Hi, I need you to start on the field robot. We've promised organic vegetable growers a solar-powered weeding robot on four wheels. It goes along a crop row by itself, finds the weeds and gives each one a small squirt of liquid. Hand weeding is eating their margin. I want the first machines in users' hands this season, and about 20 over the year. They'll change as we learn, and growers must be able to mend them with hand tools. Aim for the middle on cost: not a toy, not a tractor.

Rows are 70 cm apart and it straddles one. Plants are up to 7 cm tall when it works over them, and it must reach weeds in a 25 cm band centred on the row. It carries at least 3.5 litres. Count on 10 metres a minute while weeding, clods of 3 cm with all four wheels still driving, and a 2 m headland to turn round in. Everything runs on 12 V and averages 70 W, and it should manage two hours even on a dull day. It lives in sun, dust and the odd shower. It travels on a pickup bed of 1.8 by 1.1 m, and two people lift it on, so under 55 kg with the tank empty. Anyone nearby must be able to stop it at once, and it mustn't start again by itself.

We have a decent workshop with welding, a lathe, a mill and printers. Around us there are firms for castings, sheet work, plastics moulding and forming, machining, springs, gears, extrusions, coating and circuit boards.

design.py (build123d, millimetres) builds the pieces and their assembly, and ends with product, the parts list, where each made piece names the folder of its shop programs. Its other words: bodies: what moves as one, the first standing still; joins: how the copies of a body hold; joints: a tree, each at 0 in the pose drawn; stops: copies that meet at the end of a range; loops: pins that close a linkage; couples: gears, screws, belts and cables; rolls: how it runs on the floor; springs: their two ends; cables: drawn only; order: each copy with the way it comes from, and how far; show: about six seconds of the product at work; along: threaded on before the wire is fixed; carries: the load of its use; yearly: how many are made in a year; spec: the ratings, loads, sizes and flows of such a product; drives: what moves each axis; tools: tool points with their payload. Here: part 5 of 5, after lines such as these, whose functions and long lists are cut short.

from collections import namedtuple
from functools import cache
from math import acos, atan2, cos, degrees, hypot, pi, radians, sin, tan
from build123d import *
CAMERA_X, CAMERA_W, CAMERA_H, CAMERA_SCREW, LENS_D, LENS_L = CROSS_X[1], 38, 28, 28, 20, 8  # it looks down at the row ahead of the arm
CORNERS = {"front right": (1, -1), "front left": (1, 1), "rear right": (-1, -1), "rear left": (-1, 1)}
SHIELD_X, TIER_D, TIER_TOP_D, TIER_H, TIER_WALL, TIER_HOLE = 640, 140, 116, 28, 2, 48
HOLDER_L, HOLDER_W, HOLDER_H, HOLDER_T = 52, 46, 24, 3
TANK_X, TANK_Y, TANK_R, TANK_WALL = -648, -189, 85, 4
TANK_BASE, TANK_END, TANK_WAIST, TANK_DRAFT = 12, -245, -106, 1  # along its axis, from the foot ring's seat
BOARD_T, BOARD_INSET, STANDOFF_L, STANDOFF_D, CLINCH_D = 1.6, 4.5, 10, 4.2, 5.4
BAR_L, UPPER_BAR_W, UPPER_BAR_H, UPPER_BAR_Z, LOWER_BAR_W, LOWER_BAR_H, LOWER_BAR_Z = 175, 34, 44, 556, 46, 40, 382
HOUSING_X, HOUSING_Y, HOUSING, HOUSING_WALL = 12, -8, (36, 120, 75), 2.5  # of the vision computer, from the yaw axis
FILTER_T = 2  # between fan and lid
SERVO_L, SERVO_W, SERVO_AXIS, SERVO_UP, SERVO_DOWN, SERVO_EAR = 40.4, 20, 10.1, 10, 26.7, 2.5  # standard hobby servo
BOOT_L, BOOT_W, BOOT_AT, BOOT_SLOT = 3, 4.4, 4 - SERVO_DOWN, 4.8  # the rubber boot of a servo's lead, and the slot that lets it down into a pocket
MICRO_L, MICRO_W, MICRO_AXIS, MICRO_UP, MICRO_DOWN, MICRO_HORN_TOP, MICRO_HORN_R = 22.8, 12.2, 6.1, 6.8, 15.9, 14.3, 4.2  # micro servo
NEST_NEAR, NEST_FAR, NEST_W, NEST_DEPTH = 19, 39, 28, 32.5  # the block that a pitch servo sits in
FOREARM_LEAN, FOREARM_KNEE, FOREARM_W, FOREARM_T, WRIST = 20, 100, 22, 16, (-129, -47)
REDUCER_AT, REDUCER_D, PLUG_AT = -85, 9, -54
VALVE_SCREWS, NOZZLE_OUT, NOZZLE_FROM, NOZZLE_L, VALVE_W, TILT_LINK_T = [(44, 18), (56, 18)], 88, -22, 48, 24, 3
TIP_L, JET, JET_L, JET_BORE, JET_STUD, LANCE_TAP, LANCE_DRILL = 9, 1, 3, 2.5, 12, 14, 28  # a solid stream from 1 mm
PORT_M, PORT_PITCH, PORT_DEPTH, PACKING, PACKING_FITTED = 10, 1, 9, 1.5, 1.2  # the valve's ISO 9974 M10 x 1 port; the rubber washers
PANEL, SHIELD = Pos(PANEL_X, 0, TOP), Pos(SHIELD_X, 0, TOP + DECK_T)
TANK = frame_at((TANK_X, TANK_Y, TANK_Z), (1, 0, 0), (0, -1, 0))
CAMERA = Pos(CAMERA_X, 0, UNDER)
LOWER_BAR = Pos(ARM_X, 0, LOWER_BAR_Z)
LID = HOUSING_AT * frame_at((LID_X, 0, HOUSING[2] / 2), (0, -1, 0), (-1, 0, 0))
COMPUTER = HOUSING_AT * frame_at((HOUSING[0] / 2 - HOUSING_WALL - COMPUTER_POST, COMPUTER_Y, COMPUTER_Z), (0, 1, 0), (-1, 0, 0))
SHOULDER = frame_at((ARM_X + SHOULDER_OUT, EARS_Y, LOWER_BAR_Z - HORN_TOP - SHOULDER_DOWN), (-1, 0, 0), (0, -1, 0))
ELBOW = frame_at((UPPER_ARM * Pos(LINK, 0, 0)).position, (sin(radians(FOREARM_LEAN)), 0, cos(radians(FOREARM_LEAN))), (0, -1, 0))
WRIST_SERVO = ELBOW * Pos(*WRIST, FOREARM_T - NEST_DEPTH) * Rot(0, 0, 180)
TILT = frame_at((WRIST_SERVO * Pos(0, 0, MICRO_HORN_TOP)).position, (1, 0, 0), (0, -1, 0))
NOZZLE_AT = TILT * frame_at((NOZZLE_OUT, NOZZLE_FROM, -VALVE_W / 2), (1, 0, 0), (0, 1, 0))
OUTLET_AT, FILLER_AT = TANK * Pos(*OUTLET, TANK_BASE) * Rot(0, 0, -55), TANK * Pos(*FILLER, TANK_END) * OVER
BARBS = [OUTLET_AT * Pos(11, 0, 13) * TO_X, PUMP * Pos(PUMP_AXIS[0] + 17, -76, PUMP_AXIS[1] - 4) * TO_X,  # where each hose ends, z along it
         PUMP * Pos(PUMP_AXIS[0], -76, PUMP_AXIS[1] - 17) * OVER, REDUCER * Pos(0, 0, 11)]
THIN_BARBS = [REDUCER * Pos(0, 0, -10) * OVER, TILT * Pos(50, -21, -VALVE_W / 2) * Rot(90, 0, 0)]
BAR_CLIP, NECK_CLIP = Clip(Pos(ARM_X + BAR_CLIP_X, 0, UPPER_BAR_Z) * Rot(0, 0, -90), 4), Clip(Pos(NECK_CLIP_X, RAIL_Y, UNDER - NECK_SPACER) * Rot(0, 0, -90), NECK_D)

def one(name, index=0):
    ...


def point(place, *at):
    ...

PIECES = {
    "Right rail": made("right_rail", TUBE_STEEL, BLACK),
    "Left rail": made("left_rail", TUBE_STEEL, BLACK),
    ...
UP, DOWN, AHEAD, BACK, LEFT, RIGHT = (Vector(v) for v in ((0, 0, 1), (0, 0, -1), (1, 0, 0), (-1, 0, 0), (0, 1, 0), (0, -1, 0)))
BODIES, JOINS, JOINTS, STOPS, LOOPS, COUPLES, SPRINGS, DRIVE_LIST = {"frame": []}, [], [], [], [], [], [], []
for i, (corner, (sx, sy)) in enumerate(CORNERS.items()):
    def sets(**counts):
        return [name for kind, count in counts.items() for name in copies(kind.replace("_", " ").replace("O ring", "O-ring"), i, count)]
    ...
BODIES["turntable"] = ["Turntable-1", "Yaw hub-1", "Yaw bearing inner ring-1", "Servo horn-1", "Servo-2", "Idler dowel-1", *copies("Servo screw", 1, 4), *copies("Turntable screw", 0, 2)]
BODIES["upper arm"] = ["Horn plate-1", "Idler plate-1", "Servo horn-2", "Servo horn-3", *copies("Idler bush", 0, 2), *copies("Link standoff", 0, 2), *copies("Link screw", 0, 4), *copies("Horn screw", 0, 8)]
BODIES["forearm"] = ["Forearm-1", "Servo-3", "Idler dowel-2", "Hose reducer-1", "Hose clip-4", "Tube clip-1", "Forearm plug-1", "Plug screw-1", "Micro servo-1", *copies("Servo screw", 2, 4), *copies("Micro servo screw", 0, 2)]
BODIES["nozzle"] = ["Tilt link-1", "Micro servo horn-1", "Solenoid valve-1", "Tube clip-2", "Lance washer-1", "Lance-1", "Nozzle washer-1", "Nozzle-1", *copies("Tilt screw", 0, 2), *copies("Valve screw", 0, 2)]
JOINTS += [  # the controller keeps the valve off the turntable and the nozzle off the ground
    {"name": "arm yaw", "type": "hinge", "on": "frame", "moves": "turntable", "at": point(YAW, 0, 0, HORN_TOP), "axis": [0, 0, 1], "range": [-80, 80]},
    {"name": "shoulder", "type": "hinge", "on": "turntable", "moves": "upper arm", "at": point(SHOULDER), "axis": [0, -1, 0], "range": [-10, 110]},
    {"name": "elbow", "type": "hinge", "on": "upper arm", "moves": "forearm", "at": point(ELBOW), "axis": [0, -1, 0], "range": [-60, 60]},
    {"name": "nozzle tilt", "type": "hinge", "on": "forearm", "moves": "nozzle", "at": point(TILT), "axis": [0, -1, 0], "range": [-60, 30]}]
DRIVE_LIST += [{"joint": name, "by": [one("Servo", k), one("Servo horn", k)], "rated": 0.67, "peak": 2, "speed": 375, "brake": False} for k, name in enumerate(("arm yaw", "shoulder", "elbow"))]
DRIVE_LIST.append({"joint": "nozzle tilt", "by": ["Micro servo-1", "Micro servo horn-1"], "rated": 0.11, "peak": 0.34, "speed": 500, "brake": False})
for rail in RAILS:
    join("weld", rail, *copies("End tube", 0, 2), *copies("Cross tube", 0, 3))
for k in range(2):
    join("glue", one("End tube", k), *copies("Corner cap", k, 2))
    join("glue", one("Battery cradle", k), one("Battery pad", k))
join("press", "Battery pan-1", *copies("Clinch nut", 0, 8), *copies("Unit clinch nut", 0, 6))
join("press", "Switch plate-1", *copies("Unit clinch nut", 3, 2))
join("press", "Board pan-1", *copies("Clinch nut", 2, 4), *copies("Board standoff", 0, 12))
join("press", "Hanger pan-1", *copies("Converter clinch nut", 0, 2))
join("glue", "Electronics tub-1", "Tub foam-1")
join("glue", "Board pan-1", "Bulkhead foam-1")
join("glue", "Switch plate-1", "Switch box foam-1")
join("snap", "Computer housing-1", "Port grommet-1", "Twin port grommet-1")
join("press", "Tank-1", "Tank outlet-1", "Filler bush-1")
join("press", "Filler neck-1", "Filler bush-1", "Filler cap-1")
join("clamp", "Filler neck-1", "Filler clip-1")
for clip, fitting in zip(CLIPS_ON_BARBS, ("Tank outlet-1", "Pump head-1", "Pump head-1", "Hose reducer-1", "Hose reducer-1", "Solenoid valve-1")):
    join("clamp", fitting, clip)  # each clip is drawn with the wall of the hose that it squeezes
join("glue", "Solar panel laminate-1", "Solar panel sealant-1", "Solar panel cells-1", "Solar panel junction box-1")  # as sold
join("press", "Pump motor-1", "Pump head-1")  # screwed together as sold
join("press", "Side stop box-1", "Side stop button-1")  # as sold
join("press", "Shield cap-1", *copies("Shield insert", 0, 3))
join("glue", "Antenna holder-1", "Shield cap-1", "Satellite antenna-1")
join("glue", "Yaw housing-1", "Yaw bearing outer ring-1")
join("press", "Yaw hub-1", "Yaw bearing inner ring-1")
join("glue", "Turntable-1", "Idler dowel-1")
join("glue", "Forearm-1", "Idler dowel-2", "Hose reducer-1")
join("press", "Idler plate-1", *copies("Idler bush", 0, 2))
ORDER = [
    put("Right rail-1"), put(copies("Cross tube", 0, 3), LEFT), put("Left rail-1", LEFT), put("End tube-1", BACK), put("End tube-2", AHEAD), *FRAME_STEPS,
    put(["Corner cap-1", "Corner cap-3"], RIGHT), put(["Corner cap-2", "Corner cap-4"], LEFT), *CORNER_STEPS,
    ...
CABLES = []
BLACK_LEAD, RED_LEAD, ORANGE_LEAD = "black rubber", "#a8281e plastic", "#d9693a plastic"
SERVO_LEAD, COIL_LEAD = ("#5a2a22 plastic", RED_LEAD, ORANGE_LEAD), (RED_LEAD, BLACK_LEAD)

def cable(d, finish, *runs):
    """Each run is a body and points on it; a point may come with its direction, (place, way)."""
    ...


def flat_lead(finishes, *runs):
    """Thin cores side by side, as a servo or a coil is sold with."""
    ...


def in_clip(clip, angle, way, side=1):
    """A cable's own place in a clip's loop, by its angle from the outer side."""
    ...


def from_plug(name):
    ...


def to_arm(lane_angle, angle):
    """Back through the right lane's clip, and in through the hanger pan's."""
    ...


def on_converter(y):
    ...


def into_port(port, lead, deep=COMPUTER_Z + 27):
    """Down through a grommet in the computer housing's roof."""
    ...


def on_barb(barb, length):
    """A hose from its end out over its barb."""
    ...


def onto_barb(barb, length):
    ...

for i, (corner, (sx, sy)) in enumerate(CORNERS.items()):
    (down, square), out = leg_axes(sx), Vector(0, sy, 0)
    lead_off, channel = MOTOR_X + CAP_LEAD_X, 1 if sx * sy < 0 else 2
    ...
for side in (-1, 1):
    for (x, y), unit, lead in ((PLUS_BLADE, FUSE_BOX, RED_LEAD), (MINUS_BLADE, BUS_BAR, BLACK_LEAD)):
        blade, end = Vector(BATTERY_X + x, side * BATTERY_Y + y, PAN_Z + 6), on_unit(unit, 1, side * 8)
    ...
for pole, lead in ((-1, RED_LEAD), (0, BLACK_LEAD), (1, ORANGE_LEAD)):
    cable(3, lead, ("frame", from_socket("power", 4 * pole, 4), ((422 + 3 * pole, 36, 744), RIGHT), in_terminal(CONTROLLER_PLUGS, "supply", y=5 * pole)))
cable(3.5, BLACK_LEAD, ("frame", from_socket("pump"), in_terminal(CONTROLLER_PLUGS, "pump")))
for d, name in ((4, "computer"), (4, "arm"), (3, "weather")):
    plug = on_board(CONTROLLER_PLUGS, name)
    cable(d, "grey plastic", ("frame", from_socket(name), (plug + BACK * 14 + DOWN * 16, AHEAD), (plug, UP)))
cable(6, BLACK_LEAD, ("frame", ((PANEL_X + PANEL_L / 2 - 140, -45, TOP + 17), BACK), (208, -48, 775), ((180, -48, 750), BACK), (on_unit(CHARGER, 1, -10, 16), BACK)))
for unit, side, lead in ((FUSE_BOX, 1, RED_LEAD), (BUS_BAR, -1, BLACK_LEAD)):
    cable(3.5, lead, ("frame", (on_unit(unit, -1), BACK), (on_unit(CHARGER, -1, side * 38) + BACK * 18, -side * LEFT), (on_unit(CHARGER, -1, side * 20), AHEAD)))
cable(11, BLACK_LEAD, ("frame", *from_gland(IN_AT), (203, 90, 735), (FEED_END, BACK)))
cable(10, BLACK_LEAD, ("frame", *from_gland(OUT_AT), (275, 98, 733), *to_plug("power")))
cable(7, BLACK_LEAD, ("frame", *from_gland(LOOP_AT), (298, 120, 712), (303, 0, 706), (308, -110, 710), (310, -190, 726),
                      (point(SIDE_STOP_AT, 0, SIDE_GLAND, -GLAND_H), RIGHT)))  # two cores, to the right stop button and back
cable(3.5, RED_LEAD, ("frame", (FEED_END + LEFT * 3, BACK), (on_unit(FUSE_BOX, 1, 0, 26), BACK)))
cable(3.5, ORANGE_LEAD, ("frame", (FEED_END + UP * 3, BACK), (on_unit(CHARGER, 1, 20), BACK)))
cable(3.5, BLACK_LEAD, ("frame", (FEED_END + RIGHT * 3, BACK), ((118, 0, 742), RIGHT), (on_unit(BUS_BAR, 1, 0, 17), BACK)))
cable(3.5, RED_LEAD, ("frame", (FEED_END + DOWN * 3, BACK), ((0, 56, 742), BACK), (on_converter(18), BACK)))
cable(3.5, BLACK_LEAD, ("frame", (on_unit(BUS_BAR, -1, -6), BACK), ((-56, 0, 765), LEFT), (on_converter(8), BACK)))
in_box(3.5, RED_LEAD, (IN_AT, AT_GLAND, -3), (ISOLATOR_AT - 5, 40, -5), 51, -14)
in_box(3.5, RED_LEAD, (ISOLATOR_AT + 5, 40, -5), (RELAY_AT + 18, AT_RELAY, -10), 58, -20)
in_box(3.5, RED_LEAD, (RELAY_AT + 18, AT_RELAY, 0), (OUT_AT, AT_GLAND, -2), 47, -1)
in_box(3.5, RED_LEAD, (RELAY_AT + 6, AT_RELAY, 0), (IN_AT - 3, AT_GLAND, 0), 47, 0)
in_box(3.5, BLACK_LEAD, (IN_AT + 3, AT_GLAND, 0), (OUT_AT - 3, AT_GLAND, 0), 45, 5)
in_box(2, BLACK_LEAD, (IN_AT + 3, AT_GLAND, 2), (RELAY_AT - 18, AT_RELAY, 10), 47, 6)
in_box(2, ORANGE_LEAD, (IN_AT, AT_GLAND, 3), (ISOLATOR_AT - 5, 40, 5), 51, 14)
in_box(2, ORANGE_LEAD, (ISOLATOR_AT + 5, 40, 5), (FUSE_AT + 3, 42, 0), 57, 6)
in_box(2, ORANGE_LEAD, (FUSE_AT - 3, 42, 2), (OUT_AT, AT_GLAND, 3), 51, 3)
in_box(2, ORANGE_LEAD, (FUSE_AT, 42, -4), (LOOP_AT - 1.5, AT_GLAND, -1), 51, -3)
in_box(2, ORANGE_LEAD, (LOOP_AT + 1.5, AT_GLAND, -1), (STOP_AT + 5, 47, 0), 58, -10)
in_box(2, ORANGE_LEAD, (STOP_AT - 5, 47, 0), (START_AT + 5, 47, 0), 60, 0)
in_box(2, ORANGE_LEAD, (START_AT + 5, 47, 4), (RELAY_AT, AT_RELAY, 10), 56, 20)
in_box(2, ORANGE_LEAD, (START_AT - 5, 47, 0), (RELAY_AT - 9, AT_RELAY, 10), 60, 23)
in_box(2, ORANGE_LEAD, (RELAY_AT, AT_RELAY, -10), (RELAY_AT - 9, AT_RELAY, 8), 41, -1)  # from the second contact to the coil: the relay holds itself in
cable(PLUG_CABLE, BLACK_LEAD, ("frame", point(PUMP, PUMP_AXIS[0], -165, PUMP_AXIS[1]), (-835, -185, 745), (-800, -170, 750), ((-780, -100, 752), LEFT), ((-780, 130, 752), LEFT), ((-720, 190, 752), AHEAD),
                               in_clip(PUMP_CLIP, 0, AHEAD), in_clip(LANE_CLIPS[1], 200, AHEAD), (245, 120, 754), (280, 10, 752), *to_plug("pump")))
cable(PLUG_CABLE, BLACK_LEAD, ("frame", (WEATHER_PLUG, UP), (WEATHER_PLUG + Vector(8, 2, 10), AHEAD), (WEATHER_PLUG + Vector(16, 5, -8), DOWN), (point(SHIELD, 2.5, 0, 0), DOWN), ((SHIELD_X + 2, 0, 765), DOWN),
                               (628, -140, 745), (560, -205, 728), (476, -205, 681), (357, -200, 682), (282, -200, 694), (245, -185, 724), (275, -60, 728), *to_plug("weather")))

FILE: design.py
cable(3, BLACK_LEAD, ("frame", (point(SHIELD, 0, 0, 4 * TIER_H + HOLDER_T), DOWN), (point(SHIELD, 0, 0, 3 * TIER_H), DOWN), (point(SHIELD, -15, 0, TIER_H), DOWN), (point(SHIELD, -3, 0, 0), DOWN), ((SHIELD_X - 3, 0, 760), DOWN),
                      (618, -150, 735), (546, -200, 712), (480, -200, 688), (415, -200, 686), (322, -200, 713), (245, -200, 736), *to_arm(291, 180), (-112, -58, 752), (-180, -5, 690),
                      (-172, 26, 610), (-178, 26, 545), *into_port(1, 0)))
cable(4, "#5a2a22 plastic", ("frame", *from_plug("computer"), (275, -10, 744), (245, -130, 746), *to_arm(238, 60),
                             (-62, -45, 735), (-20, -20, 655), (-45, -10, 690), (-100, 28, 630), (-105, 28, 545), *into_port(1, 1)))
cable(4, BLACK_LEAD, ("frame", (point(CAMERA, -CAMERA_W / 2 - 8, 0, -CAMERA_H / 2), BACK), ((0, 20, 748), BACK), (-105, 40, 700), ((-130, 26, 575), DOWN), in_clip(BAR_CLIP, 0, RIGHT), *into_port(0, 0)))
flat_lead(COIL_LEAD, ("frame", point(LID, 22, 0, HOUSING_WALL + FILTER_T + 2), point(LID, 14, -8, -8), point(COMPUTER, 25, -10, BOARD_T)))
LOOM_END = Vector(-42, 8, 425)  # the loom parts here
cable(5, "#6b2630 plastic", ("frame", *from_plug("arm"), (255, -128, 740), *to_arm(172, 290), (-74, -50, 738), (-64, -5, 668), (-28, 0, 545), (-22, 4, 475), LOOM_END))
cable(6, RED_LEAD, ("frame", (on_converter(-14), AHEAD), (-76, 38, 735), (-58, 8, 668), (-22, 8, 545), (-17, 10, 475), LOOM_END))
flat_lead(SERVO_LEAD, ("frame", LOOM_END, (-70, 34, 400), (-130, 40, 402), *[point(LOWER_BAR, -SERVO_AXIS - BOOT_L - x, y, -BOOT_AT) for x, y in ((4.5, LOWER_BAR_W / 2 + 3), (4.5, 8), (0, 0))]))
flat_lead(SERVO_LEAD, ("frame", LOOM_END), ("turntable", (-25, 30, 375), (-100, 45, 338), point(SHOULDER, NEST_NEAR + 12, 0, BOOT_AT), point(SHOULDER, SERVO_AXIS + BOOT_L, 0, BOOT_AT)))
cable(4.5, RED_LEAD, ("frame", LOOM_END), ("turntable", (-12, -30, 375), (-52, -50, 315)), ("upper arm", (-105, -50, 255), (-160, -42, 212)),
      ("forearm", point(ELBOW, PLUG_AT, -36, 8), point(ELBOW, PLUG_AT + 3, -FOREARM_W / 2, -10)))  # six cores, the two for 6 V of 0.5 mm2
flat_lead(SERVO_LEAD, ("forearm", point(ELBOW, PLUG_AT, FOREARM_W / 2, -10), point(ELBOW, -25, 30, -14), point(ELBOW, 24, 20, -20), point(ELBOW, NEST_NEAR + 5, 0, BOOT_AT), point(ELBOW, SERVO_AXIS + BOOT_L, 0, BOOT_AT)))
flat_lead(SERVO_LEAD, ("forearm", point(ELBOW, PLUG_AT - 10, 6, -8), point(ELBOW, -71, 13, -13), point(ELBOW, -76, 17, -25), point(ELBOW, -83, 10, -38), point(ELBOW, -111, -25, -44),
                       point(WRIST_SERVO, 0, 0, -MICRO_DOWN)))  # cut short, so that no loop hangs among the plants
flat_lead(COIL_LEAD, ("forearm", point(ELBOW, PLUG_AT - 5, -FOREARM_W / 2, -10), (-200, -4, 248), (-150, 0, 262)), ("nozzle", (-112, 4, 240), (-134, 6, 208), point(TILT, NOZZLE_OUT, 30, -VALVE_W / 2)))
# Liquid: pick-up, black hose to the pump, clear hose to the forearm, thin tube to the valve.
# While the valve is open the pump's bypass spills what the jet doesn't take; when it shuts, the pump's pressure switch stops the motor.
cable(6, "white plastic", ("frame", (point(OUTLET_AT, 0, 0, -TANK_WALL - 4), LEFT), point(TANK, 10, -62, -40), point(TANK, 0, -76, TANK_WAIST)))
cable(10, BLACK_LEAD, ("frame", *on_barb(BARBS[0], 13), (-598, -222, 610), (-618, -222, 517), (-669, -210, 457), (-763, -190, 518), (-789, -180, 574), (-786, -165, 700), (-778, -105, 735), *onto_barb(BARBS[1], 13)))
cable(10, "#dcdde2 plastic", ("frame", *on_barb(BARBS[2], 13), (-818, 9, 566), (-791, 55, 454), (-763, -24, 383), (-733, -155, 365), (-672, -218, 357), (-497, -150, 315)),
      ("forearm", *onto_barb(BARBS[3], 13)))  # 1.1 m, for the arm's furthest reach
cable(4, "white plastic", ("forearm", *on_barb(THIN_BARBS[0], 8), (-222, -22, 185), (-236, -24, 140)), ("nozzle", (-205, -12, 104), *onto_barb(THIN_BARBS[1], 7)))

product = {
    "name": "Solar-powered weeding robot, four-wheel skid steer, outdoor",
    "yearly": 20,
    "pieces": PIECES,
    "bodies": BODIES,
    "joins": JOINS,
    "joints": JOINTS,
    "stops": STOPS,
    "loops": LOOPS,
    "couples": COUPLES,
    "springs": SPRINGS,
    "drives": DRIVE_LIST,
    "tools": [{"on": "Nozzle-1", "at": point(NOZZLE_AT, 0, 0, -NOZZLE_L), "payload_kg": 0.02}],  # the liquid in the tube, and the hose's drag
    "rolls": {"along": [1, 0, 0], "wheels": [[f"{corner} wheel", one("Wheel", i)] for i, corner in enumerate(CORNERS)]},
    "carries": [{"on": ["Tank-1"], "newtons": 45}],  # a full tank and its neck
    "cables": CABLES,
    "order": ORDER,
    "show": [
        {"move": {"roll": 250}, "seconds": 1.4},
        {"move": {"arm yaw": 60, "shoulder": 25, "elbow": -45, "nozzle tilt": 20}, "seconds": 1},
        {"move": {"arm yaw": -60, "shoulder": 10, "elbow": -20, "nozzle tilt": -30}, "seconds": 1.2},
        {"move": {"arm yaw": 0, "shoulder": 0, "elbow": 0, "nozzle tilt": 0}, "seconds": 0.8},
        {"move": {"roll": 390, "front right leg": 5}, "seconds": 0.8},
        {"move": {"roll": 530, "front right leg": 0}, "seconds": 0.8},
    ],
    "spec": {"grams": 44000, "volts": 12, "watts": 70, "run_hours": 2, "use": "vehicle, outdoor",
             "flows": [{"of": "water", "bar": 2, "in": point(NOZZLE_AT, 0, 0, PORT_DEPTH - 2), "out": point(NOZZLE_AT, 0, 0, 1 - NOZZLE_L), "bore": JET}]},  # from the valve to the jet
}
